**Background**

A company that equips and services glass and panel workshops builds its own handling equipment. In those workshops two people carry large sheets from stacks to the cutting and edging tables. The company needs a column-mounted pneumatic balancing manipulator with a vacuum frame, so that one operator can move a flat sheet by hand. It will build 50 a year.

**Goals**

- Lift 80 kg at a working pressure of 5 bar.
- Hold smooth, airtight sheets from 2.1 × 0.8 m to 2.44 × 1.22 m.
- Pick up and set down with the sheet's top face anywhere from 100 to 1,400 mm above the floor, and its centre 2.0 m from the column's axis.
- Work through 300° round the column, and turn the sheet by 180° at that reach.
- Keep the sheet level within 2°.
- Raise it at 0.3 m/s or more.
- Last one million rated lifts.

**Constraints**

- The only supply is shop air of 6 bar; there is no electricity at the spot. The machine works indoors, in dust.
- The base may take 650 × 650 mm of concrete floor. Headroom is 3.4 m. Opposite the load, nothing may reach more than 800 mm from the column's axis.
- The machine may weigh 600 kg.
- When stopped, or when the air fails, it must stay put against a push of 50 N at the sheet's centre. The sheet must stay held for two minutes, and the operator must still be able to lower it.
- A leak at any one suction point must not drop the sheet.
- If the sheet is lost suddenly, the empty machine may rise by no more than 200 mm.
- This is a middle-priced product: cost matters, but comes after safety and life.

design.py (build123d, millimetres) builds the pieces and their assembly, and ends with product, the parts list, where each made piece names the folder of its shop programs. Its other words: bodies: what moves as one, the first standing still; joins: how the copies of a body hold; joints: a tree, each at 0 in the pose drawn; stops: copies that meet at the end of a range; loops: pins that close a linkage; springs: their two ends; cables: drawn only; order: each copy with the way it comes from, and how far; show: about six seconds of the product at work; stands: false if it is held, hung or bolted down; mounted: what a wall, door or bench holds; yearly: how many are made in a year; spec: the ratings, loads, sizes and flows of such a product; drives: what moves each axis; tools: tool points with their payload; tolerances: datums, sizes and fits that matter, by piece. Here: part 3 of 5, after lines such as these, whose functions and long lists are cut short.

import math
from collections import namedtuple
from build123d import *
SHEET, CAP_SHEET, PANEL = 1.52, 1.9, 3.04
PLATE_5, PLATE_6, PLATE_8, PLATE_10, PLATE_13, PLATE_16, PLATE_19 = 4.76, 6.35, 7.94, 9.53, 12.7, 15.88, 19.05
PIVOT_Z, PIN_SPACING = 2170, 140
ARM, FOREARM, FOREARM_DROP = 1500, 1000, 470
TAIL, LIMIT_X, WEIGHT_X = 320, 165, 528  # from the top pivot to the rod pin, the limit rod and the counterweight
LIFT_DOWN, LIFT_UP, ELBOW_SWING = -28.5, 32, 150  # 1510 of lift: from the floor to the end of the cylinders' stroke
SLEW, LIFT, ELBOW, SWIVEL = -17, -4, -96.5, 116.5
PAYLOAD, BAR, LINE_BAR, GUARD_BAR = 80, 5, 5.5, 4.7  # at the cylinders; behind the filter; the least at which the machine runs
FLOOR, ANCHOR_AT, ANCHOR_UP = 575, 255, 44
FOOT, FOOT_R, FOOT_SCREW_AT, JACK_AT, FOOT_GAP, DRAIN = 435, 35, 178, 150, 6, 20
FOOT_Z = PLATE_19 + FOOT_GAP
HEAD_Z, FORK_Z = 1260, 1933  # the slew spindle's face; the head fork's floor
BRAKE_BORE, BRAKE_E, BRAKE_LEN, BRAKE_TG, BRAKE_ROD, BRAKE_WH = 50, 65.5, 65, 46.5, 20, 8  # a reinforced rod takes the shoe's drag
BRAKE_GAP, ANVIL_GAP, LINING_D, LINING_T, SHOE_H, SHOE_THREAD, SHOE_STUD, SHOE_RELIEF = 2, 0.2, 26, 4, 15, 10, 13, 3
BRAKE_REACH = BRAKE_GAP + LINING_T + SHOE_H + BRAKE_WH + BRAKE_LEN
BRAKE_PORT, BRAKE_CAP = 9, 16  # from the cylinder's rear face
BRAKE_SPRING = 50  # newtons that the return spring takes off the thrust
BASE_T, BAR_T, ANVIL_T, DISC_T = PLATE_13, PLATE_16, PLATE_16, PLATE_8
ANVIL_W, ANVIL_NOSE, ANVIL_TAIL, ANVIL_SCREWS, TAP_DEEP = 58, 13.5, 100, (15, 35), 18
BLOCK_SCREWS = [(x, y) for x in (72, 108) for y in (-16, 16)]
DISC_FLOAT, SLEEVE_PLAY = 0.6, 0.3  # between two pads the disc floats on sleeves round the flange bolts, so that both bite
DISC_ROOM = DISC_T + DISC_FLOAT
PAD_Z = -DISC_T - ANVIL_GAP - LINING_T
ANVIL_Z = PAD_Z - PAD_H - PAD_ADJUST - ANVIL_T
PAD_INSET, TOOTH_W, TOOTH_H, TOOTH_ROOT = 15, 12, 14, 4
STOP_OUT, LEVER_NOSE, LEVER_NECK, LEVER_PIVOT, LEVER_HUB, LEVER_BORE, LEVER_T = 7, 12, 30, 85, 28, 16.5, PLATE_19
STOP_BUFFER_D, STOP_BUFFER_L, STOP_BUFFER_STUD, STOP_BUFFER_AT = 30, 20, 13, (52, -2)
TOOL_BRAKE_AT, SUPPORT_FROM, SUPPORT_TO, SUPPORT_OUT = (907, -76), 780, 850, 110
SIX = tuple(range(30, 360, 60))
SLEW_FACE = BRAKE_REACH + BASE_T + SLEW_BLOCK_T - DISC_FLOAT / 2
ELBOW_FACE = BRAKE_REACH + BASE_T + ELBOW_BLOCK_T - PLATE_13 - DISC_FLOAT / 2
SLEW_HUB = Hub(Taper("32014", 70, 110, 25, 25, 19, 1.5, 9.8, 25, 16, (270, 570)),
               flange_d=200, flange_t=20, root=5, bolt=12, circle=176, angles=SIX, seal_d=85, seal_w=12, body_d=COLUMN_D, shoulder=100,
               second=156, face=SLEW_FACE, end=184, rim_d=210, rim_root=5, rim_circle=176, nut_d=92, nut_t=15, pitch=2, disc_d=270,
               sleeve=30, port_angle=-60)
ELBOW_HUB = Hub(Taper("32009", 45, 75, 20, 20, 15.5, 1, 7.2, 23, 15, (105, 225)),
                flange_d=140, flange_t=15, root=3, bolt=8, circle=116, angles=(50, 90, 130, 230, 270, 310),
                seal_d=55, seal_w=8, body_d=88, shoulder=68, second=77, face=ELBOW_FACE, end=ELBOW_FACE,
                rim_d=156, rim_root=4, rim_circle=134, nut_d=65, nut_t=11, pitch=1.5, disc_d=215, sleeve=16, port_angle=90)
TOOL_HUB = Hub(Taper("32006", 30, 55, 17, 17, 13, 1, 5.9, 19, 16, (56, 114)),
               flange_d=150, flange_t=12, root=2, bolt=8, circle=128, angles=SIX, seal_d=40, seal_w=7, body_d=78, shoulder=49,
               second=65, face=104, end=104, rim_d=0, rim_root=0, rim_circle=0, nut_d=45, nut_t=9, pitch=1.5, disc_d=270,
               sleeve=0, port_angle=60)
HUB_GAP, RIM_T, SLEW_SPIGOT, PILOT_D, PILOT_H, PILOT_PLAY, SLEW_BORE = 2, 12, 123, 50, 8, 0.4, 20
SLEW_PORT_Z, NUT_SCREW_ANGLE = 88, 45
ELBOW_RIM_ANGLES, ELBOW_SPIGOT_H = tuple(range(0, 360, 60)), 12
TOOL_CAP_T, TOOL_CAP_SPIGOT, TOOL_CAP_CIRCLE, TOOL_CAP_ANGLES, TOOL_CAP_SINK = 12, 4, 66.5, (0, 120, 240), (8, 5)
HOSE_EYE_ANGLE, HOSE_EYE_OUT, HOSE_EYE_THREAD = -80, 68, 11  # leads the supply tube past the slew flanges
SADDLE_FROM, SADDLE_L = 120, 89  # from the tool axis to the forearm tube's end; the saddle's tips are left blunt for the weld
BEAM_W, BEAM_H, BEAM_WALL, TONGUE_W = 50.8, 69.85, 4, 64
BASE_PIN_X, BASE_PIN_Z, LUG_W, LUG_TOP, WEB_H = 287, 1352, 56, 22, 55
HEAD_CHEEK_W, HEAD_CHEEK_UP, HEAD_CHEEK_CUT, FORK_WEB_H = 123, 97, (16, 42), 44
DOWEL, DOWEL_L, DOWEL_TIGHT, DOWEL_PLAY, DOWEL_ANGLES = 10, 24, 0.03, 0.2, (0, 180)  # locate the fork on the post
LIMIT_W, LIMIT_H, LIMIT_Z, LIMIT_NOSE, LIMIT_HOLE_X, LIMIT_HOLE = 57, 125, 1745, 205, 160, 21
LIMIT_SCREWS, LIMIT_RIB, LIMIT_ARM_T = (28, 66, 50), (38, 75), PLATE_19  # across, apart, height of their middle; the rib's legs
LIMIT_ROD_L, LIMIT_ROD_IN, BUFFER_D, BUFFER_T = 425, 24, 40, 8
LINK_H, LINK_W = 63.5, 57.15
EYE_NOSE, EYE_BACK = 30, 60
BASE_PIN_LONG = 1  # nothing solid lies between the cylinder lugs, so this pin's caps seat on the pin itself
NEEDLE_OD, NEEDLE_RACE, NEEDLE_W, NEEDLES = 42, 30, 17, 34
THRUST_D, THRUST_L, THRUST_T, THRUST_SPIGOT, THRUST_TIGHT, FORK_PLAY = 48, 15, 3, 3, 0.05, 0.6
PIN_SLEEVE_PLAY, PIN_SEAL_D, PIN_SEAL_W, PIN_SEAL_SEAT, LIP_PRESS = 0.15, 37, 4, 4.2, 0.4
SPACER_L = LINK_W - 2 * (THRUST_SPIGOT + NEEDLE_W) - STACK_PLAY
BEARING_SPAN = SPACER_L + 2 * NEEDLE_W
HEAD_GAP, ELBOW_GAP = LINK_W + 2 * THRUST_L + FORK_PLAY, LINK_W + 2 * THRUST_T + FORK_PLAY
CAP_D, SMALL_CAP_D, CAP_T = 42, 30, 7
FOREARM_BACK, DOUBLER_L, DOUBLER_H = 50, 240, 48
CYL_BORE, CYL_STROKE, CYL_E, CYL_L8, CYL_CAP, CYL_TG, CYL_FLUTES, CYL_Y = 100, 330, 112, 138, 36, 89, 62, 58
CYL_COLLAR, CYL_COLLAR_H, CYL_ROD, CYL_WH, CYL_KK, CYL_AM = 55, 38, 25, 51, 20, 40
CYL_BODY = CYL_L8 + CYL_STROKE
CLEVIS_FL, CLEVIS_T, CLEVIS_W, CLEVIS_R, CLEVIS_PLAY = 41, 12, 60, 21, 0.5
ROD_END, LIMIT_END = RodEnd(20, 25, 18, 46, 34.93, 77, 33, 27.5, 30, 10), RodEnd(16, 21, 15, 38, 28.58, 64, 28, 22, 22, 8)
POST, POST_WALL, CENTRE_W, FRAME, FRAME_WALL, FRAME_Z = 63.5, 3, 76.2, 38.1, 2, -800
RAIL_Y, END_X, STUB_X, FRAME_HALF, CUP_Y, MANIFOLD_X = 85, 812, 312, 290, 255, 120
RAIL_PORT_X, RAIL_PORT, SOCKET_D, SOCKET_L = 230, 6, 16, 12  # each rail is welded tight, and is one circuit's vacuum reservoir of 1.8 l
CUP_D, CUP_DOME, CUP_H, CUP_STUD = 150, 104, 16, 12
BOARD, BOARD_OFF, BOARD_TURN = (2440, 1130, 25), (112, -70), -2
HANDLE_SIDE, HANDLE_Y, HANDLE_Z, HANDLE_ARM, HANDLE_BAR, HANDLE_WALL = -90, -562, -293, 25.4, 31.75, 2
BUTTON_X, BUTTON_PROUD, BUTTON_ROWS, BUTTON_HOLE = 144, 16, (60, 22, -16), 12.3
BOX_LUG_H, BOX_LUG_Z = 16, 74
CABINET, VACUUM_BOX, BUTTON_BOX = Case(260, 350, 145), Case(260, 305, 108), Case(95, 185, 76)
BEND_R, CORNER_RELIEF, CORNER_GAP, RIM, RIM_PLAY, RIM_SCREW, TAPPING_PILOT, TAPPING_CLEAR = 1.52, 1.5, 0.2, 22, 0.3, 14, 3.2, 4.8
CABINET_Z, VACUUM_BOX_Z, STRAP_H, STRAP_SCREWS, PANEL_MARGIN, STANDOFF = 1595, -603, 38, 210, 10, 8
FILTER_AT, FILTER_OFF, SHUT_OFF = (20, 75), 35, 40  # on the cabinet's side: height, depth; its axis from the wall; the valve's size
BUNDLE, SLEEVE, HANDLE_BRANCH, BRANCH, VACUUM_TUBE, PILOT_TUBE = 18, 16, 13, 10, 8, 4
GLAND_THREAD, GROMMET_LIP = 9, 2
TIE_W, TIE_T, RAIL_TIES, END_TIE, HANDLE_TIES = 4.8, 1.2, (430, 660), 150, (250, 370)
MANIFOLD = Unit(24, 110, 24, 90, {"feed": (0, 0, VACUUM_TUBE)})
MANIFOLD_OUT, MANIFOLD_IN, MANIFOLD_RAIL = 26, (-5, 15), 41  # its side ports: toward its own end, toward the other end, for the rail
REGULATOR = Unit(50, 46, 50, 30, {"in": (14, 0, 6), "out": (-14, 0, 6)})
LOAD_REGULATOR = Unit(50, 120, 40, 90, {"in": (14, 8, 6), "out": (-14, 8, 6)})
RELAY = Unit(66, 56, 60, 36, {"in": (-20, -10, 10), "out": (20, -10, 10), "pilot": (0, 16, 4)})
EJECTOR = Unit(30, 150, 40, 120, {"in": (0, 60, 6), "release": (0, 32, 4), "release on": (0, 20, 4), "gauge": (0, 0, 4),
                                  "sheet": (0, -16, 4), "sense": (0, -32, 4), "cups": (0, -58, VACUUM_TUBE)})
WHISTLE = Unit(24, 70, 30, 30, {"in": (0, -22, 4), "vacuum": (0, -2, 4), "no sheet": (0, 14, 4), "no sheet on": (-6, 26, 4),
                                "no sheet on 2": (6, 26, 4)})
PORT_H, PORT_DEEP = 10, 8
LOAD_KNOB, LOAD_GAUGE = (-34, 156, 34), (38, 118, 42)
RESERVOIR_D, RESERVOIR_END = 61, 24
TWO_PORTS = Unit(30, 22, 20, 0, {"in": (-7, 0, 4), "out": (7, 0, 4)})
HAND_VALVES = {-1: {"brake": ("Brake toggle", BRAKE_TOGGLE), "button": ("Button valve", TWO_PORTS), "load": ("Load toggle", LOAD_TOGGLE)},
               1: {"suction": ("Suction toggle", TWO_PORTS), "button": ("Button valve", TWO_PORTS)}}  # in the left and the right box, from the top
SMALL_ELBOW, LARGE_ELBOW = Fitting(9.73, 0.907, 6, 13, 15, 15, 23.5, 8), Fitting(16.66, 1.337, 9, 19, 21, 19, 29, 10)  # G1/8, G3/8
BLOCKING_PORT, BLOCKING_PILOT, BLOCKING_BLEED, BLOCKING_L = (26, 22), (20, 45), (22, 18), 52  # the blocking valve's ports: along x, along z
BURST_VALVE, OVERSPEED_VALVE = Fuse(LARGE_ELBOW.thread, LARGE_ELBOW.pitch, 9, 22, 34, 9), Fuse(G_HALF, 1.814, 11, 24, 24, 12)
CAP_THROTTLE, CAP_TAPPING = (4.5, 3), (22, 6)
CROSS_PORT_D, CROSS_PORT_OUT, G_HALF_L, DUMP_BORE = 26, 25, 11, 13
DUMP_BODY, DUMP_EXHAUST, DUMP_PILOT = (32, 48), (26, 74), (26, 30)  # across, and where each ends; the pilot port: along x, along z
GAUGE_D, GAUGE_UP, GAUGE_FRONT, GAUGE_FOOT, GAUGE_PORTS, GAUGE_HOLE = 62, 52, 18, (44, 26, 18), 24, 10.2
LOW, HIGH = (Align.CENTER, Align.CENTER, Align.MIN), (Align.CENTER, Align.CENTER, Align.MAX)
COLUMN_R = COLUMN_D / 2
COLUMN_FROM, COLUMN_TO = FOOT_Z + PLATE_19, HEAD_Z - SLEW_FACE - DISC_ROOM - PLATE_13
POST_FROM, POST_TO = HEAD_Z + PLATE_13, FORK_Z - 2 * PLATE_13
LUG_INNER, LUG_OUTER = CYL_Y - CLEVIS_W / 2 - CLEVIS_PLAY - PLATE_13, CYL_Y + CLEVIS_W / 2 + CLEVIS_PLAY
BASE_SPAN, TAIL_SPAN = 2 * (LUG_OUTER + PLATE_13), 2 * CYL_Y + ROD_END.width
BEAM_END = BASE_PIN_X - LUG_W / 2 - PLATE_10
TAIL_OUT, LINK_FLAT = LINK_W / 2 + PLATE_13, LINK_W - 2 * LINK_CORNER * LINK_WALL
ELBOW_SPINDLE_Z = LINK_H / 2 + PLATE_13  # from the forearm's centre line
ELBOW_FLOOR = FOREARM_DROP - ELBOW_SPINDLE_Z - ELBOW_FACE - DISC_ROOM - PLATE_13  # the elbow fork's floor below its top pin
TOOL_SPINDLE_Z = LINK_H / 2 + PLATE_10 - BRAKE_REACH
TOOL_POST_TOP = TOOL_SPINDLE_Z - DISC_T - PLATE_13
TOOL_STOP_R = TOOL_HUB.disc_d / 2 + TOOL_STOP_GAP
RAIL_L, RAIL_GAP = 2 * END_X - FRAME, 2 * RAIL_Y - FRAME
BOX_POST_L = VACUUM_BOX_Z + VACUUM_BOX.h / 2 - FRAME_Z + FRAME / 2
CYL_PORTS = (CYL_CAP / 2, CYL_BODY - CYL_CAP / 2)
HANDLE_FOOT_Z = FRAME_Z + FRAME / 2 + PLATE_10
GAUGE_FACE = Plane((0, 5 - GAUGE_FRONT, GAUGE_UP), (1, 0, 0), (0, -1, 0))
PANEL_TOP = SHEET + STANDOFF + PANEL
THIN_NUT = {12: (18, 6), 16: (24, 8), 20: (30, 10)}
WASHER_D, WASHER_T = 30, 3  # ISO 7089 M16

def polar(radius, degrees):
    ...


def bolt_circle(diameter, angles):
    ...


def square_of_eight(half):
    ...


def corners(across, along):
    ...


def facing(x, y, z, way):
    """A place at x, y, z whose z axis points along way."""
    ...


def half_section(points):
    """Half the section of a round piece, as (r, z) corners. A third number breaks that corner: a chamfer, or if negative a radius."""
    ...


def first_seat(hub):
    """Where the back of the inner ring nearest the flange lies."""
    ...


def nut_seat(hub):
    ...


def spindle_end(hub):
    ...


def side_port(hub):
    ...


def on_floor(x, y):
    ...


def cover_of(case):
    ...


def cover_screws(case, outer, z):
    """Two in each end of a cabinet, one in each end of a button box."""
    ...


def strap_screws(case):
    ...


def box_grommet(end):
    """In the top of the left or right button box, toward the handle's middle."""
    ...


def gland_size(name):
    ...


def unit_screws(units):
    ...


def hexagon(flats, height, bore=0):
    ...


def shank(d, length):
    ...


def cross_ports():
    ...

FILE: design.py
def make_pressure_gauge():
    """The shoulder of its G1/8 thread lies on z = 0, the dial faces +z."""
    with BuildPart() as gauge:
        add([hexagon(12, 6), shank(SMALL_ELBOW.thread, 8)])
        revolve(half_section([(0, 6), (20, 6, -3), (20, 24, 1), (18, 24), (18, 21), (0, 21)]), Axis.Z)
        with Locations((0, 0, 21)):
            with PolarLocations(15, 11, -45, 270, endpoint=True):
                Box(4, 1, 0.3, align=HIGH, mode=Mode.SUBTRACT)
            with Locations((0, 5)):
                Box(1.5, 18, 1, align=LOW)  # pointer
    return gauge.part


def make_shut_off_valve():
    """The shoulder of its inlet's thread lies on z = 0, its knob points to -y. It stands behind the filter"""
    with BuildPart() as valve:
        with BuildSketch():
            RectangleRounded(SHUT_OFF, SHUT_OFF, 5)
        extrude(amount=SHUT_OFF)
        add(shank(LARGE_ELBOW.thread, LARGE_ELBOW.length))
        with Locations(facing(0, -SHUT_OFF / 2, SHUT_OFF / 2, (0, -1, 0))):
            Cylinder(15, 10, align=LOW)
            Box(8, 30, 28, align=LOW)
        with Locations(facing(0, -SHUT_OFF / 2 - 19, SHUT_OFF / 2, (1, 0, 0))):
            Cylinder(4, 8, mode=Mode.SUBTRACT)  # for a padlock
        with Locations((0, 0, SHUT_OFF)):
            Cylinder(LARGE_ELBOW.thread / 2, 12, align=HIGH, mode=Mode.SUBTRACT)
        Hole(5)
    return valve.part


def make_filter_knob():
    with BuildPart() as knob:
        revolve(half_section([(0, 16), (12, 16), (12, 24), (18, 24), (18, 44), (16, 46), (16, 84, 2), (0, 84)]), Axis.Z)
        with Locations((0, 0, 84)):
            with PolarLocations(16, 10):
                Cylinder(1.5, 30, align=HIGH, mode=Mode.SUBTRACT)
    return knob.part


def push_in_port(tube):
    """On a face at z = 0."""
    with BuildPart() as boss:
        Cylinder(tube / 2 + 3, PORT_H, align=LOW)
        with Locations((0, 0, PORT_H)):
            Cylinder(tube / 2 + 0.1, PORT_H, align=HIGH, mode=Mode.SUBTRACT)
    return boss.part


def air_unit(unit):
    """A valve block on z = 0, with its push-in ports."""
    with BuildPart() as block:
        with BuildSketch():
            RectangleRounded(unit.w, unit.h, 3)
        extrude(amount=unit.d)
        with GridLocations(0, unit.holes, 1, 2):
            Cylinder(5 / 2, 10, align=LOW, mode=Mode.SUBTRACT)
        for x, y, tube in unit.ports.values():
            with Locations((x, y, unit.d)):
                add(push_in_port(tube))
    return block.part


def make_manifold():
    with BuildPart() as block:
        add(air_unit(MANIFOLD))
        for side, ports in ((1, (-MANIFOLD_OUT, MANIFOLD_OUT, MANIFOLD_RAIL)), (-1, MANIFOLD_IN)):
            with Locations(*[facing(side * MANIFOLD.w / 2, y, MANIFOLD.d / 2, (side, 0, 0)) for y in ports]):
                add(push_in_port(VACUUM_TUBE))
    return block.part


def make_regulator():
    with BuildPart() as regulator:
        add(air_unit(REGULATOR))
        with Locations(facing(0, REGULATOR.h / 2, REGULATOR.d / 2, (0, 1, 0))):
            Cone(22, 14, 26, align=LOW)  # spring bonnet
            Cylinder(4, 40, align=LOW)
        with Locations(facing(0, REGULATOR.h / 2 + 36, REGULATOR.d / 2, (0, 1, 0))):
            Cylinder(16, 18, align=LOW)  # setting knob
        with Locations(facing(REGULATOR.w / 2, 0, REGULATOR.d / 2, (1, 0, 0))):
            Cylinder(20, 18, align=LOW)  # gauge
    return regulator.part


def make_load_regulator():
    with BuildPart() as regulator:
        add(air_unit(LOAD_REGULATOR))
        top = LOAD_KNOB[1]
        with Locations((0, LOAD_KNOB[0])):  # diaphragm case, spring bonnet and setting knob
            add(revolve(half_section([(0, LOAD_REGULATOR.d), (22, LOAD_REGULATOR.d), (22, 75), (14, 110), (4, 110), (4, top - 30),
                                      (16, top - 30), (16, top, 2), (0, top)]), Axis.Z, mode=Mode.PRIVATE))
        with Locations((0, *LOAD_GAUGE[:2])):
            Cylinder(8, LOAD_GAUGE[1] - LOAD_REGULATOR.d, align=HIGH)
            Cylinder(SMALL_ELBOW.thread / 2, 10, align=HIGH, mode=Mode.SUBTRACT)  # G1/8 for the gauge
    return regulator.part


def make_reservoir(unit):
    """A round barrel between two end blocks."""
    with BuildPart() as reservoir:
        add(air_unit(unit))
        with BuildSketch(Plane.XZ):
            with Locations((0, unit.d / 2)):
                Rectangle(unit.w, unit.d)
                Circle(RESERVOIR_D / 2, mode=Mode.SUBTRACT)
        extrude(amount=unit.h / 2 - RESERVOIR_END, both=True, mode=Mode.SUBTRACT)
    return reservoir.part


def make_relay():
    with BuildPart() as relay:
        add(air_unit(RELAY))
        with Locations(facing(0, RELAY.h / 2, RELAY.d / 2, (0, 1, 0))):
            Cylinder(28, 22, align=LOW)  # diaphragm dome
    return relay.part


def make_ejector():
    with BuildPart() as ejector:
        add(air_unit(EJECTOR))
        with Locations(facing(0, -EJECTOR.h / 2, EJECTOR.d / 2, (0, -1, 0))):
            Cylinder(14, 28, align=LOW)  # silencer
    return ejector.part


def make_whistle_valve():
    with BuildPart() as valve:
        add(air_unit(WHISTLE))
        with Locations(facing(0, -WHISTLE.h / 2, WHISTLE.d / 2, (0, -1, 0))):
            Cylinder(8, 30, align=LOW)  # whistle
    return valve.part


def hand_valve(unit):
    """Its shoulder lies on z = 0 behind the panel, its bush points to +z and its ports to +x."""
    with BuildPart() as valve:
        Box(unit.d, unit.h, unit.w, align=HIGH)
        Cylinder(12 / 2, 10, align=LOW)
        with Locations(*[facing(unit.d / 2, y, -unit.w / 2 - x, (1, 0, 0)) for x, y, _ in unit.ports.values()]):
            add(push_in_port(PILOT_TUBE))
    return valve.part


def make_toggle_valve(unit, lean):
    with BuildPart() as valve:
        add(hand_valve(unit))
        with Locations(Location((0, 0, 8), (0, lean, 0))):
            Cone(1.8, 2.6, 15, align=LOW)
    return valve.part


def make_button_valve():
    with BuildPart() as valve:
        add(hand_valve(TWO_PORTS))
        Cylinder(5, 20, align=LOW)
        fillet(valve.edges().group_by(Axis.Z)[-1], 2)
    return valve.part


def make_gland(g):
    dome = 2 * g.height / 3
    with BuildPart() as gland:
        add([hexagon(g.flats, dome), shank(g.thread, GLAND_THREAD)])
        revolve(half_section([(0, dome), (0.48 * g.flats, dome), (0.48 * g.flats, g.height, -g.flats / 6), (0, g.height)]), Axis.Z)
        Hole(g.hose / 2 + 0.2)
    return gland.part

def make_grommet(hole, wall):
    r, lip = hole / 2, GROMMET_LIP
    with BuildPart() as grommet:
        revolve(half_section([(r - lip, -wall - lip, 0.5), (r + 1.2, -wall - lip, 1), (r + 1.2, -wall), (r, -wall), (r, 0),
                              (r + lip, 0), (r + lip, lip, 1), (r - lip, lip, 0.5)]), Axis.Z)
    return grommet.part


def make_cable_tie(tube, wall, hose):
    """Drawn round a square tube along z, and round a hose that lies on its +y side."""
    with BuildPart() as tie:
        with BuildSketch():
            for grow, mode in ((TIE_T, Mode.ADD), (0, Mode.SUBTRACT)):
                with BuildSketch(mode=mode):
                    half, r, middle = tube / 2 - 2 * wall, 2 * wall + grow, (tube + hose) / 2
                    reach = math.hypot(half, middle - half)
                    # of the strap's normal, from the x axis
                    slope = math.degrees(math.atan2(half, middle - half) + math.acos((2 * wall - hose / 2) / reach)) - 90
                    low, high = Vector(half, half) + Vector(polar(r, slope)), Vector(0, middle) + Vector(polar(hose / 2 + grow, slope))
                    RectangleRounded(tube + 2 * grow, tube + 2 * grow, r)
                    Polygon((half, half), low, high, (-high.X, high.Y), (-low.X, low.Y), (-half, half), align=None)
                    with Locations((0, middle)):
                        Circle(hose / 2 + grow)
        extrude(amount=TIE_W / 2, both=True)
        with Locations((0, -tube / 2, 0)):
            Box(7, 5, TIE_W + 3, align=(Align.CENTER, Align.MAX, Align.CENTER))  # its lock
    return tie.part


def make_hose_eye():
    """Its thread begins at z = 0."""
    with BuildPart() as bolt:
        add(shank(8, HOSE_EYE_THREAD))
        Cylinder(5, HOSE_EYE_OUT - 9, align=LOW)
        with Locations(Location((0, 0, HOSE_EYE_OUT), (90, 0, 0))):
            Torus(9, 3)
    return bolt.part


def make_gauge():
    """Its foot stands on z = 0, with a G1/8 thread for each circuit; the dial faces -y."""
    with BuildPart() as gauge:
        Box(*GAUGE_FOOT, align=LOW)
        chamfer(gauge.edges().group_by(Axis.Z)[-1], 2)
        Box(18, 18, GAUGE_UP, align=LOW)
        with GridLocations(GAUGE_PORTS, 0, 2, 1):
            add(shank(SMALL_ELBOW.thread, 10))
        with Locations(GAUGE_FACE.offset(5)):
            Cylinder(GAUGE_D / 2, 28, align=HIGH)
            Cylinder(GAUGE_D / 2 - 3, 5, align=HIGH, mode=Mode.SUBTRACT)
        with Locations(GAUGE_FACE):
            Cylinder(1.5, 4, align=LOW)  # the pointers' arbor
    return gauge.part


def make_gauge_dial():
    with BuildPart() as dial:
        with BuildSketch(GAUGE_FACE):
            Circle(GAUGE_D / 2 - 3)
            Circle(2, mode=Mode.SUBTRACT)
            with PolarLocations(GAUGE_D * 0.37, 11, -45, 270, endpoint=True):
                Rectangle(5, 1, mode=Mode.SUBTRACT)
        extrude(amount=0.5)
    return dial.part


def make_gauge_pointer():
    with BuildPart() as pointer:
        with BuildSketch(GAUGE_FACE.offset(0.5)):
            Circle(4)
            Polygon((-5, -8), (-8, -5), (16, 16), align=None)
            Circle(1.5, mode=Mode.SUBTRACT)
        extrude(amount=1.5)
    return pointer.part


def make_gauge_socket():
    with BuildPart() as socket:
        add(hexagon(14, 12))
        Cylinder(5, 21, align=LOW)
        Cylinder(SMALL_ELBOW.thread / 2, 10, align=LOW, mode=Mode.SUBTRACT)
        Hole(PILOT_TUBE / 2 + 0.1)
    return socket.part


def make_suction_cup():
    """Drawn down on the board: its back lies on z = 0."""
    with BuildPart() as cup:
        revolve(half_section([(3, -8), (CUP_DOME / 2 - 4, -10), (CUP_D / 2 - 7, -CUP_H), (CUP_D / 2, -CUP_H),
                              (CUP_D / 2, 1.5 - CUP_H), (CUP_DOME / 2, -8),
                              (CUP_DOME / 2, 0, -4), (6, 0), (6, CUP_STUD, 0.8), (3, CUP_STUD)]), Axis.Z)
    return cup.part


def make_board():
    with BuildPart() as board:
        Box(*BOARD, align=HIGH)
    return board.part


# ======== Where the copies stand, what joins them, and the order in which they go together

PLACES, BODIES, JOINS, JOINTS, STOPS, LOOPS, SPRINGS, DRIVES = {}, {}, [], [], [], [], [], []
UP, DOWN, NEAR, FAR, AHEAD, BACK = (0, 0, 1), (0, 0, -1), (0, -1, 0), (0, 1, 0), (1, 0, 0), (-1, 0, 0)
HERE, OVER, ON_EDGE, SIDES = Location(), Rot(180, 0, 0), Rot(90, 0, 0), (-1, 1)


def numbers(vector):
    return [round(v, 4) for v in vector]


def listed(one_or_many):
    return one_or_many if isinstance(one_or_many, list) else [one_or_many]


class Stage:
    """What is put together in one place: the body that it moves with, its frame, and its steps in order."""

    def __init__(self, name, body, frame):
        self.name, self.body, self.frame, self.steps = name, body, frame, []
        BODIES.setdefault(body, [])

    def point(self, x=0, y=0, z=0):
        return numbers((self.frame * Pos(x, y, z)).position)

    def way(self, way):
        return numbers((self.frame * Pos(*way)).position - self.frame.position)

    def via(self, point, way):
        return [self.body, self.point(*point), self.way(Vector(way).normalized())]

    def mouth(self, place, point, way):
        """A point of a cable, given in the frame of the piece at place."""
        return Stage("", self.body, self.frame * place).via(point, way)

    def copy(self, piece, place, body=None):
        PLACES.setdefault(piece, []).append(self.frame * place)
        name = f"{piece}-{len(PLACES[piece])}"
        BODIES.setdefault(body or self.body, []).append(name)
        return name

    def step(self, names, way, travel):
        self.steps.append({"put": names, "from": way, "travel": travel} if self.steps else {"put": names})

    def round_a_corner(self, way, travel):
        """The last step comes from way, and only then goes straight into its place."""
        step = self.steps[-1]
        step["path"] = [numbers(Vector(step.pop("from")) * step.pop("travel")), numbers(Vector(self.way(way)) * travel)]

    def put(self, piece, places=HERE, way=None, travel=40, body=None, **joins):
        """Copies of one piece. Each comes from way, or else along its own z axis; weld=, press= and glue= name what it is joined to."""
        by_way, names = {}, []
        for place in listed(places):
            names.append(self.copy(piece, place, body))
            by_way.setdefault(tuple(self.way(way) if way else Stage("", self.body, self.frame * place).way(UP)), []).append(names[-1])
            JOINS.extend([names[-1], other, kind] for kind, others in joins.items() for other in listed(others))
        for direction, together in by_way.items():
            self.step(together, list(direction), travel)
        return names if isinstance(places, list) else names[0]

    def unit(self, parts, way=UP, travel=40):
        """The parts of one bought unit, each as (piece, place, body)."""
        names = [self.copy(*part) for part in parts]
        self.step(names, self.way(way), travel)
        return names

    def tie(self, piece, place, round_what):
        JOINS.append([self.copy(piece, place), round_what, "tie"])
        self.steps.append({"put": JOINS[-1][:1], "in_place": "tied"})

    def take(self, stage, way=UP, travel=40):
        self.steps.append({"group": stage.name, "steps": stage.steps})
        self.step(["@" + stage.name], self.way(way), travel)

    def aside(self, name, place=HERE, body=None):
        return Stage(name, body or self.body, self.frame * place)

    def floating_disc(self, name, hub, angles, z, way):
        """A brake disc on its sleeves, which reach from z up. Returns the disc."""
        disc = self.put(f"{name} disc", Pos(0, 0, z + DISC_FLOAT / 2), way)
        self.put(f"{name} sleeve", [Pos(x, y, z) for x, y in bolt_circle(hub.rim_circle, angles)], way, 15)
        return disc

    def bolt(self, d, length, circle, angles, head, nut):
        """A ring of bolts with their heads at the height head, and lock nuts at the height nut."""
        for piece, z, other, travel in ((f"Bolt M{d}x{length}", head, nut, length + 2), (f"Lock nut M{d}", nut, head, 2 * d)):
            self.ring(piece, circle, angles, z, UP if z > other else DOWN, travel)

    def ring(self, piece, circle, angles, z, way, travel):
        for angle in angles:
            self.put(piece, facing(*polar(circle / 2, angle), z, way), travel=travel)
            self.round_a_corner((*polar(1, angle), 0), circle)


def joint(name, kind, on, moves, axis, span=None, at=(0, 0, 0), **more):
    JOINTS.append({"name": name, "type": kind, "on": on, "moves": moves.body, "at": moves.point(*at),
                   "axis": moves.way(axis), **({"range": numbers(span)} if span else {}), **more})


def stop(name, at, *between):
    STOPS.append({"joint": name, "at": round(at, 4), "between": list(between)})


def plate_across(x, y, z, side, thickness):
    """The place of an upright plate that begins at y on that side of the arm's plane."""
    return Pos(x, side * y + (thickness if side > 0 else 0), z) * ON_EDGE


def capped(stage, piece, cap, x, z, span):
    """A pin across the arm, with a cap screwed on each end."""
    stage.put(piece, Pos(x, 0, z) * ON_EDGE, NEAR, span + 10)
    stage.put(cap, [facing(x, side * span / 2, z, (0, side, 0)) for side in SIDES], travel=15)
    stage.put("Countersunk screw M8x20 with thread lock",
              [facing(x, side * (span / 2 + CAP_T), z, (0, side, 0)) for side in SIDES], travel=25)


def fit_hub(stage, name, hub, housing, spindle):
    """Bearings, seal, spindle and nut go into the housing that stage holds; spindle is a stage of its own."""
    b = hub.bearing

    def bearing(place, way, travel):
        outer, inner = stage.unit([(f"Bearing {b.name} cup", place, stage.body), (f"Bearing {b.name} cone", place, spindle.body)],
                                  way, travel)
        JOINS.append([outer, housing, "press"])
        return inner

    cones = [bearing(Pos(0, 0, first_seat(hub) + b.t) * OVER, DOWN, 50)]
    stage.put(f"{name} seal", Pos(0, 0, hub.flange_t + HUB_GAP + hub.seal_w) * OVER, DOWN, 20, press=housing)
    stage.take(spindle, DOWN, spindle_end(hub))
    cones.append(bearing(Pos(0, 0, hub.second), UP, 60))
    JOINS.extend([cone, f"{name} spindle-1", "press"] for cone in cones)
    stage.put(f"{name} spindle nut", Pos(0, 0, nut_seat(hub)) * Rot(0, 0, hub.port_angle - NUT_SCREW_ANGLE), UP, 40, spindle.body)
    stage.put("Port plug" if hub is TOOL_HUB else "Grease nipple", side_port(hub), travel=15)


def brake(name, carrier, place, port_side, jaws=True, stages=1):
    """An air cylinder on its base plate, with a lined shoe on its rod. Returns the stage and the place of its hose fitting."""
    stage = carrier.aside(name, place)
    base_plate = stage.put("Brake base", Pos(0, 0, BRAKE_REACH))
    if jaws:
        stage.put("Brake bar", [plate_across(0, ANVIL_W / 2, 0, side, BAR_T) for side in SIDES], DOWN, weld=base_plate)
        for side in SIDES:
            stage.put("Stop buffer", facing(STOP_BUFFER_AT[0], side * ANVIL_W / 2, STOP_BUFFER_AT[1], (0, -side, 0)), travel=STOP_BUFFER_STUD + 1)
            stage.round_a_corner(DOWN, 60)
    shoe, rear = stage.aside(name + " shoe", body=name + " rod"), Pos(0, 0, BRAKE_REACH) * Rot(0, 0, 90 - 90 * port_side) * OVER
    kind = "Brake" if stages == 1 else "Tandem brake"
    parts = stage.unit([(f"{kind} cylinder", rear, stage.body), (f"{kind} piston", rear, shoe.body)], BACK if jaws else DOWN, 130)
    stage.put("Countersunk screw M8x25", [Pos(x, y, BRAKE_REACH + BASE_T) for x, y in corners(BRAKE_TG, BRAKE_TG)], travel=30)
    lining = shoe.put("Brake lining", Pos(0, 0, BRAKE_GAP))
    shoe.put("Brake shoe", Pos(0, 0, BRAKE_GAP + LINING_T), glue=lining)
    stage.take(shoe, DOWN, 20)
    fitting = facing(0, port_side * BRAKE_E / 2, BRAKE_REACH - BRAKE_PORT, (0, port_side, 0)) * Rot(0, 0, 180 if jaws else 0)
    stage.put("Small air elbow", fitting, travel=15)
    joint(name, "slide", stage.body, shoe, DOWN, (0, BRAKE_GAP), at=(0, 0, BRAKE_REACH - BRAKE_LEN))
    thrust = round(BAR / 10 * math.pi * (stages * BRAKE_BORE ** 2 - (stages - 1) * BRAKE_ROD ** 2) / 4 - BRAKE_SPRING)
    DRIVES.append({"joint": name, "by": parts, "rated": thrust, "peak": thrust, "speed": 20})
    return stage, stage.mouth(fitting, (SMALL_ELBOW.reach - 8, 0, SMALL_ELBOW.height), BACK)


def close_brake(carrier, caliper):
    """Screws the caliper to its block and fits the anvil behind the disc. Returns the stop lever."""
    there = within(carrier, carrier.frame.inverse() * caliper.frame)
    there.put("Screw M8x25", [facing(x, y, BRAKE_REACH, DOWN) for x, y in BLOCK_SCREWS], travel=30)
    anvil = caliper.aside(caliper.name + " anvil")
    block = anvil.put("Brake anvil", Pos(0, 0, ANVIL_Z))
    anvil.put("Washer M16", Pos(LEVER_PIVOT, 0, ANVIL_Z + ANVIL_T))
    lever = anvil.put("Stop lever", Pos(0, 0, ANVIL_Z + ANVIL_T + WASHER_T))
    anvil.put("Stop pin", Pos(LEVER_PIVOT, 0, ANVIL_Z + ANVIL_T), press=block)
    pad = anvil.put("Adjusting pad", Pos(0, 0, PAD_Z) * OVER, UP)
    anvil.put("Brake lining", Pos(0, 0, PAD_Z), glue=pad)
    anvil.put("Thin nut M12", Pos(0, 0, ANVIL_Z) * OVER)
    there.take(anvil, AHEAD, 90)
    there.put("Screw M8x30",
              [facing(x, side * (ANVIL_W / 2 + BAR_T), ANVIL_Z + ANVIL_T / 2, (0, side, 0)) for x in ANVIL_SCREWS for side in SIDES],
              travel=35)
    return lever


def inside(place):
    """The other face of a box's wall."""
    return place * Pos(0, 0, -SHEET) * OVER


def fit_glands(stage, glands):
    for name, place in glands.items():
        size = gland_size(name)
        stage.put(f"{size} gland", place, travel=15)
        stage.put(f"{size} gland nut", inside(place), travel=12)


def fit_panel(stage, piece, case, units):
    """The studs screw the box to its straps. The air units go on their panel, which is hung on the studs and comes off by itself."""
    panel = stage.aside(piece.lower(), Pos(0, 0, SHEET + STANDOFF))
    panel.put(piece)
    for name, _, x, y in units.values():
        panel.put(name, Pos(x, y, PANEL))
    panel.put("Screw M5x10 with thread lock", [on_floor(*p) for p in unit_screws(units)], travel=15)
    stage.put("Panel stud with thread lock", [Pos(x, y, SHEET) for x, y in strap_screws(case)], travel=case.d)
    stage.take(panel, UP, case.d)
    stage.put("Lock nut M6", [Pos(x, y, PANEL_TOP) for x, y in strap_screws(case)], travel=case.d)


def fit_cover(stage, piece, case):
    place = Pos(0, 0, case.d + SHEET + BEND_R) * Rot(0, 180, 0)
    stage.put(piece, place, UP, 30)
    stage.put("Cover screw", [place * p for p in cover_screws(case, cover_of(case), RIM_SCREW)], travel=15)


def on_wall(x, y, z):
    """The frame of a box whose floor stands upright at y and which opens toward +y."""
    return Plane((x, y, z), BACK, FAR).location


def straps_of(case):
    return [Pos(0, y, -PLATE_6) for y in sorted({y for _, y in strap_screws(case)})]


def within(stage, place, body=None):
    """The same steps, written in the frame at place."""
    view = stage.aside(stage.name, place, body)
    view.steps = stage.steps
    return view


def leaning(foot, head):
    """A frame at foot whose z axis points to head, both in the arm's plane."""
    return Pos(foot[0], 0, foot[2]) * Rot(0, math.degrees(math.atan2(head[0] - foot[0], head[2] - foot[2])), 0)


plant = Stage("plant", "base", Rot(0, 0, -SLEW))
head = Stage("head", "head", HERE)
upper = Stage("upper link", "upper link", Pos(0, 0, PIVOT_Z) * Rot(0, -LIFT, 0))
lower = Stage("lower link", "lower link", Pos(0, 0, -PIN_SPACING) * upper.frame)
fork = Stage("elbow fork", "elbow fork", Pos(*upper.point(ARM)))
forearm = Stage("forearm", "forearm", fork.frame * Pos(0, 0, -FOREARM_DROP) * Rot(0, 0, ELBOW))
frame = Stage("vacuum frame", "vacuum frame", forearm.frame * Pos(FOREARM, 0, 0) * Rot(0, 0, SWIVEL))
# What is fitted to a link on the standing machine
on_head, on_upper, on_fork, on_forearm, on_frame = [within(plant, plant.frame.inverse() * s.frame, s.body)
                                                    for s in (head, upper, fork, forearm, frame)]

# ---- Base and column
anchors = plant.put("Anchor stud", [Pos(x, y) for x, y in square_of_eight(ANCHOR_AT)])
floor_plate = plant.put("Floor plate", travel=60)
plant.put("Washer M16", [Pos(x, y, PLATE_19) for x, y in square_of_eight(ANCHOR_AT)])
plant.put("Nut M16", [Pos(x, y, PLATE_19 + WASHER_T) for x, y in square_of_eight(ANCHOR_AT)])

column = plant.aside("column")
foot = column.put("Foot plate", Pos(0, 0, FOOT_Z))
pipe = column.put("Column", Pos(0, 0, COLUMN_FROM), weld=foot)
column.put("Gusset", [Rot(0, 0, a) * Pos(COLUMN_R, PLATE_10 / 2, COLUMN_FROM) * ON_EDGE for a in range(45, 360, 90)], UP, weld=[foot, pipe])
column.put("Column flange", Pos(0, 0, COLUMN_TO), weld=pipe)
column.put("Levelling screw", [Pos(x, y, PLATE_19 + 45) for x, y in corners(2 * JACK_AT, 2 * JACK_AT)], travel=50)
plant.put("Foot shim", [Pos(x, y, PLATE_19) for x, y in square_of_eight(FOOT_SCREW_AT)])
plant.take(column, UP, 60)
plant.put("Washer M16", [Pos(x, y, COLUMN_FROM) for x, y in square_of_eight(FOOT_SCREW_AT)])
plant.put("Screw M16x45", [Pos(x, y, COLUMN_FROM + WASHER_T) for x, y in square_of_eight(FOOT_SCREW_AT)], travel=50)

# ---- Slew hub
RIM_Z = HEAD_Z - SLEW_FACE
slew_disc = plant.floating_disc("Slew", SLEW_HUB, SIX, RIM_Z - DISC_ROOM, UP)
slew_hub, slew_spindle = plant.aside("slew hub", Pos(0, 0, HEAD_Z) * OVER), head.aside("slew spindle", Pos(0, 0, HEAD_Z) * OVER)
slew_spindle.put("Slew spindle")
slew_housing = slew_hub.put("Slew housing")
fit_hub(slew_hub, "Slew", SLEW_HUB, slew_housing, slew_spindle)
slew_hub.put("Grease cap", Pos(0, 0, SLEW_HUB.end), press=slew_housing)
plant.take(slew_hub, UP, 90)
plant.bolt(SLEW_HUB.bolt, 50, SLEW_HUB.rim_circle, SIX, RIM_Z + RIM_T, COLUMN_TO)

# ---- Head
SLEW_BRAKE = Rot(0, 0, 180) * Pos(SLEW_HUB.disc_d / 2 - PAD_INSET, 0, RIM_Z - DISC_FLOAT / 2)
CABINET_AT = on_wall(0, COLUMN_R + PLATE_6, CABINET_Z)
head_plate = head.put("Head plate", Pos(0, 0, HEAD_Z))
post = head.put("Head post", Pos(0, 0, POST_FROM), weld=head_plate)
beam = head.put("Beam", facing(-BEAM_END, 0, POST_FROM + BEAM_H / 2, AHEAD), BACK, weld=[head_plate, post])
web = head.put("Cross web", facing(-BEAM_END - PLATE_10, 0, POST_FROM, AHEAD), BACK, weld=[head_plate, beam])
head.put("Cylinder lug", [plate_across(-BASE_PIN_X, y, BASE_PIN_Z, side, PLATE_13) for y in (LUG_INNER, LUG_OUTER) for side in SIDES],
         BACK, weld=[head_plate, web])
head.put("Pipe flange", Pos(0, 0, POST_TO), weld=post)
head.put("Slew brake block", SLEW_BRAKE * Pos(0, 0, BRAKE_REACH + BASE_T), DOWN, weld=head_plate)
head.put("Box strap", [CABINET_AT * p for p in straps_of(CABINET)], weld=post)
head.put("Limit pad", facing(-COLUMN_R - PLATE_13, 0, LIMIT_Z, AHEAD), BACK, weld=post)
on_head.take(head)
on_head.bolt(SLEW_HUB.bolt, 50, SLEW_HUB.circle, SIX, POST_FROM, HEAD_Z - SLEW_HUB.flange_t)
slew_brake, slew_brake_port = brake("slew brake", head, SLEW_BRAKE, -1, stages=2)
on_head.take(slew_brake, BACK, 200)
slew_lever = close_brake(on_head, slew_brake)

LIMIT_ROOT, LIMIT_ARM_Z = COLUMN_R + PLATE_13 + PLATE_10, LIMIT_Z + LIMIT_H - LIMIT_ARM_T - 2
bracket = head.aside("limit bracket")
back = bracket.put("Limit back", facing(-LIMIT_ROOT, 0, LIMIT_Z, AHEAD))
limit_arm = bracket.put("Limit arm", Pos(0, 0, LIMIT_ARM_Z), BACK, weld=back)
bracket.put("Limit rib", Plane((-LIMIT_ROOT, PLATE_6 / 2, LIMIT_ARM_Z), BACK, NEAR).location, BACK, weld=[back, limit_arm])
on_head.take(bracket, BACK)
on_head.put("Screw M10x20", [facing(-LIMIT_ROOT, y, LIMIT_Z + LIMIT_SCREWS[2] + z, BACK) for y, z in corners(*LIMIT_SCREWS[:2])], travel=25)

head_fork = head.aside("head fork")
fork_flange = head_fork.put("Fork flange", Pos(0, 0, FORK_Z - PLATE_13))
cheeks = head_fork.put("Head cheek", [plate_across(0, HEAD_GAP / 2, PIVOT_Z, side, PLATE_16) for side in SIDES], UP, weld=fork_flange)
head_fork.put("Fork web", facing(-PLATE_10 / 2, 0, FORK_Z, AHEAD), BACK, 80, weld=[fork_flange, *cheeks])
head_fork.put("Fork bridge", Pos(0, 0, PIVOT_Z + HEAD_CHEEK_UP - PLATE_10), weld=cheeks)
head_fork.put("Dowel", [Pos(x, y, FORK_Z - DOWEL_L) for x, y in bolt_circle(SLEW_HUB.rim_circle, DOWEL_ANGLES)], DOWN, press=fork_flange)
on_head.take(head_fork)
on_head.bolt(SLEW_HUB.bolt, 45, SLEW_HUB.rim_circle, SIX, FORK_Z, POST_TO)

# ---- Parallelogram
link_eyes = {}
for link, piece in ((lower, "Lower link"), (upper, "Upper link")):
    bar = link.put(piece, facing(EYE_BACK, 0, 0, AHEAD))
    link_eyes[link] = [link.put("Link eye", ON_EDGE, BACK, weld=bar),
                       link.put("Link eye", Pos(ARM, 0, 0) * Rot(0, 0, 180) * ON_EDGE, AHEAD, weld=bar)]
# The tail plates are welded to the tube alone, so that no heat reaches the eye's bore
tails = upper.put("Tail plate", [plate_across(0, LINK_W / 2, 0, side, PLATE_13) for side in SIDES], BACK, 330, weld="Upper link-1")
upper.put("Tail sleeve", [facing(-x, -LINK_W / 2, 0, FAR) for x in (TAIL, WEIGHT_X)], UP, 70, weld=tails)
PIVOTS = ((0, head, "Thrust collar", THRUST_L, "Head pin sleeve"), (ARM, fork, "Thrust washer", THRUST_T, "Elbow pin sleeve"))
for link, eyes in link_eyes.items():
    for (x, holder, thrust, length, pin_sleeves), eye, nose in zip(PIVOTS, eyes, SIDES):
        # The near ring goes in first, and all else is pressed up to it from the far side
        rings = [link.put(thrust, facing(x, -LINK_W / 2, 0, NEAR), press=eye)]
        for side in SIDES:
            seat = facing(x, side * (SPACER_L + NEEDLE_W) / 2, 0, FAR)
            outer, _ = link.unit([("Needle bearing", seat, link.body), ("Needle inner ring", seat, holder.body)], FAR, 75)
            JOINS.append([outer, eye, "press"])
            if side < 0:
                link.put("Outer spacer", facing(x, -SPACER_L / 2, 0, FAR), travel=60)
                link.put("Bearing spacer", facing(x, -SPACER_L / 2, 0, FAR), travel=60, body=holder.body)
        rings.append(link.put(thrust, facing(x, LINK_W / 2, 0, FAR), press=eye))
        for side, ring in zip(SIDES, rings):  # the lips point outward, and let old grease out
            link.put("Pin seal", facing(x, side * (LINK_W / 2 + length - PIN_SEAL_SEAT), 0, (0, side, 0)), travel=10, press=ring)
            link.put(pin_sleeves, facing(x, side * BEARING_SPAN / 2, 0, (0, side, 0)), travel=25, body=holder.body)
        link.put("Grease nipple", facing(x + nose * EYE_NOSE, 0, 0, (nose, 0, 0)), travel=15)
    on_head.take(link, link.way(AHEAD), WEIGHT_X + HEAD_CHEEK_W if link is upper else HEAD_CHEEK_W)
    capped(on_head, "Head pin", "Pin cap", 0, link.point()[2], HEAD_GAP + 2 * PLATE_16)

# ---- Limit rod
LIMIT_GUIDE = (-LIMIT_HOLE_X, 0, LIMIT_ARM_Z + LIMIT_ARM_T / 2)


def buffer_drop():
    """How far under its pin the buffer's face is set, so that its rim meets the bracket at the lowest lift."""
    x, z = polar(-LIMIT_X, LIFT_DOWN)
    lean = math.atan2(x + LIMIT_HOLE_X, PIVOT_Z + z - LIMIT_GUIDE[2])
    return (PIVOT_Z + z - LIMIT_ARM_Z + BUFFER_D / 2 * math.sin(lean)) / math.cos(lean)


limit = Stage("limit rod", "limit rod",
              Pos(*upper.point(-LIMIT_X)) * Pos(*LIMIT_GUIDE).inverse() * leaning(LIMIT_GUIDE, upper.point(-LIMIT_X)))
limit.unit([("Limit rod end", HERE, limit.body), ("Limit rod end ball", HERE, upper.body)])
limit.put("Thin nut M16", Pos(0, 0, -LIMIT_END.h) * OVER)
limit_rod = limit.put("Limit rod", Pos(0, 0, LIMIT_ROD_IN - LIMIT_END.h), DOWN, 50)
on_limit = within(on_head, limit.frame, limit.body)
on_limit.take(limit, UP, 560)
on_upper.put("Limit spacer", [facing(-LIMIT_X, side * LIMIT_END.width / 2, 0, (0, side, 0)) for side in SIDES], UP, 70)
on_upper.put("Screw M16x110", facing(-LIMIT_X, -TAIL_OUT, 0, NEAR), travel=120)
on_upper.put("Lock nut M16", facing(-LIMIT_X, TAIL_OUT, 0, FAR))
buffer = on_limit.put("Buffer", Pos(0, 0, -buffer_drop()) * OVER, travel=90, press=limit_rod)
on_limit.put("Large washer M16", Pos(0, 0, -buffer_drop() - BUFFER_T) * OVER, travel=80)
for n in (0, 1):
    on_limit.put("Thin nut M16", Pos(0, 0, -buffer_drop() - BUFFER_T - WASHER_T - n * THIN_NUT[16][1]) * OVER, travel=80)

# ---- Lift cylinders
BASE_PIN, RETRACTED = (-BASE_PIN_X, 0, BASE_PIN_Z), CLEVIS_FL + CYL_BODY + CYL_WH + THIN_NUT[20][1] + ROD_END.h
EXTENDED = math.dist(BASE_PIN, upper.point(-TAIL)) - RETRACTED
lift_ports, pilot_ports, bleed_ports, dump_ports, rise_ports = [], [], [], [], []
for side, name in zip(SIDES, ("near", "far")):
    barrel = Stage(name + " cylinder", name + " cylinder", Pos(0, side * CYL_Y, 0) * leaning(BASE_PIN, upper.point(-TAIL)))
    rod, rod_eye = barrel.aside(name + " rod", body=name + " rod"), Pos(0, 0, RETRACTED + EXTENDED)
    lift_unit = barrel.unit([("Cylinder barrel", Pos(0, 0, CLEVIS_FL), barrel.body),
                             ("Cylinder rod", Pos(0, 0, CLEVIS_FL + EXTENDED), rod.body)])
    barrel.put("Rear eye", way=DOWN)
    barrel.put("Screw M10x25", [facing(x, y, CLEVIS_FL - CLEVIS_T, DOWN) for x, y in corners(CYL_TG, CYL_TG)], travel=30)
    barrel.put("Thin nut M20", rod_eye * Pos(0, 0, -ROD_END.h) * OVER, UP, 50, rod.body)
    barrel.unit([("Rod end", rod_eye, rod.body), ("Rod end ball", rod_eye, upper.body)])
    breather = facing(CYL_E / 2, 0, CLEVIS_FL + CYL_PORTS[0], AHEAD) * Rot(0, 0, -90)
    barrel.put("Overspeed valve", breather, travel=20)
    barrel.put("Silencer", breather * Pos(0, 0, OVERSPEED_VALVE.height), travel=20)
    valve = facing(CYL_E / 2, 0, CLEVIS_FL + CYL_PORTS[1], AHEAD) * Rot(0, 0, 90)
    barrel.put("Blocking valve", valve, travel=20)
    inner_end, outer_end = cross_ports()[::side]
    dump_valve = valve * outer_end * Rot(0, 0, 180)
    barrel.put("Valve plug", valve * inner_end, travel=20)
    barrel.put("Dump valve", dump_valve, travel=20)
    burst_valve = Pos(CYL_E / 2 + BLOCKING_PORT[1], 0, CLEVIS_FL + CYL_PORTS[1] + BLOCKING_PORT[0])
    barrel.put("Burst valve", burst_valve, travel=20)
    fitting = burst_valve * Pos(0, 0, BURST_VALVE.height) * Rot(0, 0, 90)
    barrel.put("Branch tee" if side > 0 else "Large air elbow", fitting, travel=15)
    lift_ports.append([barrel.mouth(fitting, (end * (LARGE_ELBOW.reach - 10), 0, LARGE_ELBOW.height), BACK) for end in (1, -1)])
    bleed_ports.append(barrel.mouth(valve, (8 - BLOCKING_BLEED[0], 0, BLOCKING_BLEED[1]), AHEAD))
    pilot_ports.append(barrel.mouth(valve, (BLOCKING_PILOT[0] - 8, 0, BLOCKING_PILOT[1]), BACK))
    dump_ports.append(barrel.mouth(dump_valve, (DUMP_PILOT[0] - PORT_DEEP, 0, DUMP_PILOT[1]), BACK))
    rise_ports.append(barrel.mouth(breather, (CAP_TAPPING[0] - PORT_DEEP, 0, CAP_TAPPING[1]), BACK))
    on_head.take(barrel, UP, 12)
    on_head.round_a_corner(BACK, 150)
    joint(name + " trunnion", "hinge", head.body, barrel, FAR)
    joint(name + " stroke", "slide", barrel.body, rod, UP, (-EXTENDED, CYL_STROKE - EXTENDED), at=(0, 0, CLEVIS_FL + CYL_BODY))
    LOOPS.append({"between": [rod.body, upper.body], "at": rod.point(0, 0, RETRACTED + EXTENDED), "axis": list(FAR)})
# The tees of the thin lines hang in their tubes, over and under the far cylinder's valves
on_valve = within(on_head, barrel.frame * Pos(CYL_E / 2, 0, CLEVIS_FL + CYL_PORTS[1]), barrel.body)
PILOT_TEE, BLEED_TEE = Pos(BLOCKING_PILOT[1], 0, BLOCKING_PILOT[0] + 30), Pos(BLOCKING_BLEED[1], 0, -BLOCKING_BLEED[0] - 18) * Rot(0, 180, 0)
DUMP_Y = CROSS_PORT_OUT + DUMP_PILOT[1]
DUMP_TEE = Pos(BLOCKING_PORT[1], DUMP_Y, -DUMP_PILOT[0] - 32) * Rot(0, 180, 0)
RISE_TEE = Pos(CAP_TAPPING[1], 0, CYL_PORTS[0] - CYL_PORTS[1] - CAP_TAPPING[0] - 18) * Rot(0, 180, 0)
on_valve.put("Pilot tee", [PILOT_TEE, BLEED_TEE, DUMP_TEE, RISE_TEE], FAR)
capped(on_head, "Base pin", "Small cap", -BASE_PIN_X, BASE_PIN_Z, BASE_SPAN + BASE_PIN_LONG)
on_upper.put("Rod end spacer", [facing(-TAIL, side * TAIL_OUT, 0, (0, side, 0)) for side in SIDES], UP, 70)
capped(on_upper, "Tail pin", "Small cap", -TAIL, 0, TAIL_SPAN)

# ---- Elbow
ELBOW_RIM_Z = -ELBOW_FLOOR - PLATE_13 - DISC_ROOM
elbow_flange = fork.put("Elbow flange", Pos(0, 0, -ELBOW_FLOOR - PLATE_13))
fork.put("Elbow cheek", [plate_across(0, ELBOW_GAP / 2, 0, side, PLATE_13) for side in SIDES], UP, weld=elbow_flange)
elbow_disc = fork.floating_disc("Elbow", ELBOW_HUB, ELBOW_RIM_ANGLES, ELBOW_RIM_Z, DOWN)
elbow_hub, elbow_spindle = fork.aside("elbow hub", Pos(0, 0, ELBOW_RIM_Z - ELBOW_FACE)), forearm.aside("elbow spindle",
                                                                                                        Pos(0, 0, ELBOW_SPINDLE_Z))
elbow_spindle.put("Elbow spindle")
fit_hub(elbow_hub, "Elbow", ELBOW_HUB, elbow_hub.put("Elbow housing"), elbow_spindle)
fork.take(elbow_hub, DOWN)
fork.bolt(ELBOW_HUB.bolt, 45, ELBOW_HUB.rim_circle, ELBOW_RIM_ANGLES, -ELBOW_FLOOR, ELBOW_RIM_Z - RIM_T)
on_fork.take(fork, AHEAD, 120)
for z in (0, -PIN_SPACING):
    capped(on_fork, "Elbow pin", "Pin cap", 0, z, ELBOW_GAP + 2 * PLATE_13)

# ---- Forearm and tool hub
ELBOW_BRAKE = Pos(ELBOW_HUB.disc_d / 2 - PAD_INSET, 0, ELBOW_SPINDLE_Z + ELBOW_FACE + DISC_FLOAT / 2) * OVER
TOOL_BRAKE, TOOL_HUB_AT = Pos(*TOOL_BRAKE_AT, TOOL_SPINDLE_Z) * Rot(0, 0, 180), Pos(FOREARM, 0, TOOL_SPINDLE_Z)
bar = forearm.put("Forearm", facing(-FOREARM_BACK, 0, 0, AHEAD))
forearm_end = forearm.aside("forearm end")  # welded and bored by itself
saddle = forearm_end.put("Forearm saddle", facing(FOREARM - SADDLE_FROM, 0, 0, AHEAD))
tool_housing = forearm_end.put("Tool housing", TOOL_HUB_AT, AHEAD, weld=saddle)
forearm.take(forearm_end, AHEAD)
JOINS.append([saddle, bar, "weld"])
forearm.put("Forearm cap", facing(-FOREARM_BACK, 0, 0, BACK), weld=bar)
forearm.put("Forearm doubler", [facing(-FOREARM_BACK, side * LINK_W / 2, 0, (0, side, 0)) for side in SIDES], weld=bar)
forearm.put("Forearm flange", Pos(0, 0, LINK_H / 2), weld=bar)
forearm.put("Elbow brake block", ELBOW_BRAKE * Pos(0, 0, BRAKE_REACH + BASE_T), UP, weld=bar)
forearm.put("Tool brake support", Pos(0, 0, LINK_H / 2), weld=bar)
tool_stop = forearm.put("Tool stop", facing(FOREARM - TOOL_STOP_R, 0, -LINK_H / 2, BACK), DOWN, weld=bar)
tool_hub, tool_spindle = within(forearm, TOOL_HUB_AT), frame.aside("tool spindle", Pos(0, 0, TOOL_SPINDLE_Z))
tool_spindle.put("Tool spindle")
tool_spindle.put("Bolt M8x45", [Pos(x, y, TOOL_HUB.flange_t) for x, y in bolt_circle(TOOL_HUB.circle, SIX)], travel=50)
fit_hub(tool_hub, "Tool", TOOL_HUB, tool_housing, tool_spindle)
tool_hub.put("Tool cap", Pos(0, 0, TOOL_HUB.end))
tool_hub.put("Screw M4x16",
             [Pos(x, y, TOOL_HUB.end + TOOL_CAP_T - TOOL_CAP_SINK[1]) for x, y in bolt_circle(TOOL_CAP_CIRCLE, TOOL_CAP_ANGLES)], travel=25)
tool_hub.put("Grease nipple", Pos(0, 0, TOOL_HUB.end + TOOL_CAP_T))
tool_brake, tool_brake_port = brake("tool brake", forearm, TOOL_BRAKE, 1, jaws=False)
forearm.take(tool_brake, UP, 100)
forearm.put("Screw M8x25", [TOOL_BRAKE * Pos(x, y, BRAKE_REACH + BASE_T) for x, y in BLOCK_SCREWS], travel=30)
on_forearm.take(forearm, DOWN)
on_forearm.bolt(ELBOW_HUB.bolt, 40, ELBOW_HUB.circle, ELBOW_HUB.angles, LINK_H / 2, ELBOW_SPINDLE_Z + ELBOW_HUB.flange_t)
elbow_brake, elbow_brake_port = brake("elbow brake", forearm, ELBOW_BRAKE, 1)
on_forearm.take(elbow_brake, NEAR, 150)
elbow_lever = close_brake(on_forearm, elbow_brake)

# ---- Vacuum frame
BOX_POST_Y = RAIL_Y + FRAME
VACUUM_BOX_AT = on_wall(0, BOX_POST_Y + FRAME / 2 + PLATE_6, VACUUM_BOX_Z)
centre = frame.put("Centre tube", facing(0, RAIL_GAP / 2, FRAME_Z, NEAR))
HALVES = {-1: Rot(0, 0, 180), 1: HERE}  # the frame is the same when it is turned end for end
rails = [frame.put("Frame rail", HALVES[side] * facing(-RAIL_L / 2, RAIL_Y, FRAME_Z, AHEAD), (0, side, 0), weld=centre) for side in SIDES]
RAIL_SOCKET = facing(RAIL_PORT_X, RAIL_GAP / 2, FRAME_Z, NEAR)
for side, rail in zip(SIDES, rails):
    frame.put("Weld socket", HALVES[side] * RAIL_SOCKET, travel=20, weld=rail)
frame_ends = [frame.put("Frame end", facing(end * END_X, FRAME_HALF, FRAME_Z, NEAR), (end, 0, 0), weld=rails) for end in SIDES]
for end, cross in zip(SIDES, frame_ends):
    for side, rail in zip(SIDES, rails):
        stub = frame.put("Frame stub", HALVES[side] * facing(side * end * STUB_X, FRAME_HALF, FRAME_Z, NEAR), (0, side, 0), weld=rail)
        for x, tube in ((END_X, cross), (STUB_X, stub)):
            frame.put("Frame cap", facing(end * x, side * FRAME_HALF, FRAME_Z, (0, side, 0)), weld=tube)
MANIFOLD_Z = FRAME_Z - FRAME / 2 + 2 * FRAME_WALL
frame.put("Manifold web", [Pos(end * MANIFOLD_X, 0, MANIFOLD_Z) for end in SIDES], weld=rails)
tool_post = frame.put("Tool post", Pos(0, 0, FRAME_Z + FRAME / 2), weld=centre)
frame.put("Post flange", Pos(0, 0, TOOL_POST_TOP), weld=tool_post)
box_post = frame.put("Box post", Pos(0, BOX_POST_Y, FRAME_Z - FRAME / 2), FAR, weld=rails[1])
frame.put("Frame cap", Pos(0, BOX_POST_Y, FRAME_Z - FRAME / 2 + BOX_POST_L), weld=box_post)
frame.put("Box strap", [VACUUM_BOX_AT * p for p in straps_of(VACUUM_BOX)], weld=box_post)
frame.put("Handle pad", Pos(0, -RAIL_Y, FRAME_Z + FRAME / 2), weld=[rails[0], centre])

handle = frame.aside("handle")
handle_foot = handle.put("Handle foot", Pos(0, -RAIL_Y, HANDLE_FOOT_Z))
handle_post = handle.put("Handle post", Pos(0, -RAIL_Y, HANDLE_FOOT_Z + PLATE_8) * Rot(0, 0, 90), weld=handle_foot)
handle_arm = handle.put("Handle arm", Plane((0, HANDLE_Y + HANDLE_BAR / 2, HANDLE_Z), UP, FAR).location, NEAR, weld=handle_post)
handle_bar = handle.put("Handle bar", Pos(0, HANDLE_Y, HANDLE_Z) * Rot(0, 0, 90), NEAR, weld=handle_arm)
button_boxes, halves = [], []
for end, piece in zip(SIDES, ("Left button box", "Right button box")):
    half = Pos(0, HANDLE_Y, HANDLE_Z) * Rot(0, 0, 90 - 90 * end) * ON_EDGE
    halves.append(handle.put("Loop half", half, (end, 0, 0), weld=[handle_bar, *halves]))
    lugs = handle.put("Box lug", [half * Pos(BUTTON_X + BUTTON_BOX.w / 2, side * BOX_LUG_Z, -PLATE_5 / 2) for side in SIDES],
                      (-end, 0, 0), weld=halves[-1])
    button_boxes.append(within(handle, on_wall(end * BUTTON_X, HANDLE_Y - BUTTON_PROUD, HANDLE_Z)))
    button_boxes[-1].put(piece, travel=100, weld=lugs)
for end, box in zip(SIDES, button_boxes):
    for (valve, *_), y in zip(HAND_VALVES[end].values(), BUTTON_ROWS):
        box.put(valve, on_floor(0, y) * Pos(0, 0, -SHEET) * HALVES[end], UP, 90)
        box.put("Valve nut", on_floor(0, y), travel=30)
    box.put("Grommet", box_grommet(end), travel=15)
    fit_cover(box, "Button box cover", BUTTON_BOX)
frame.take(handle, NEAR)
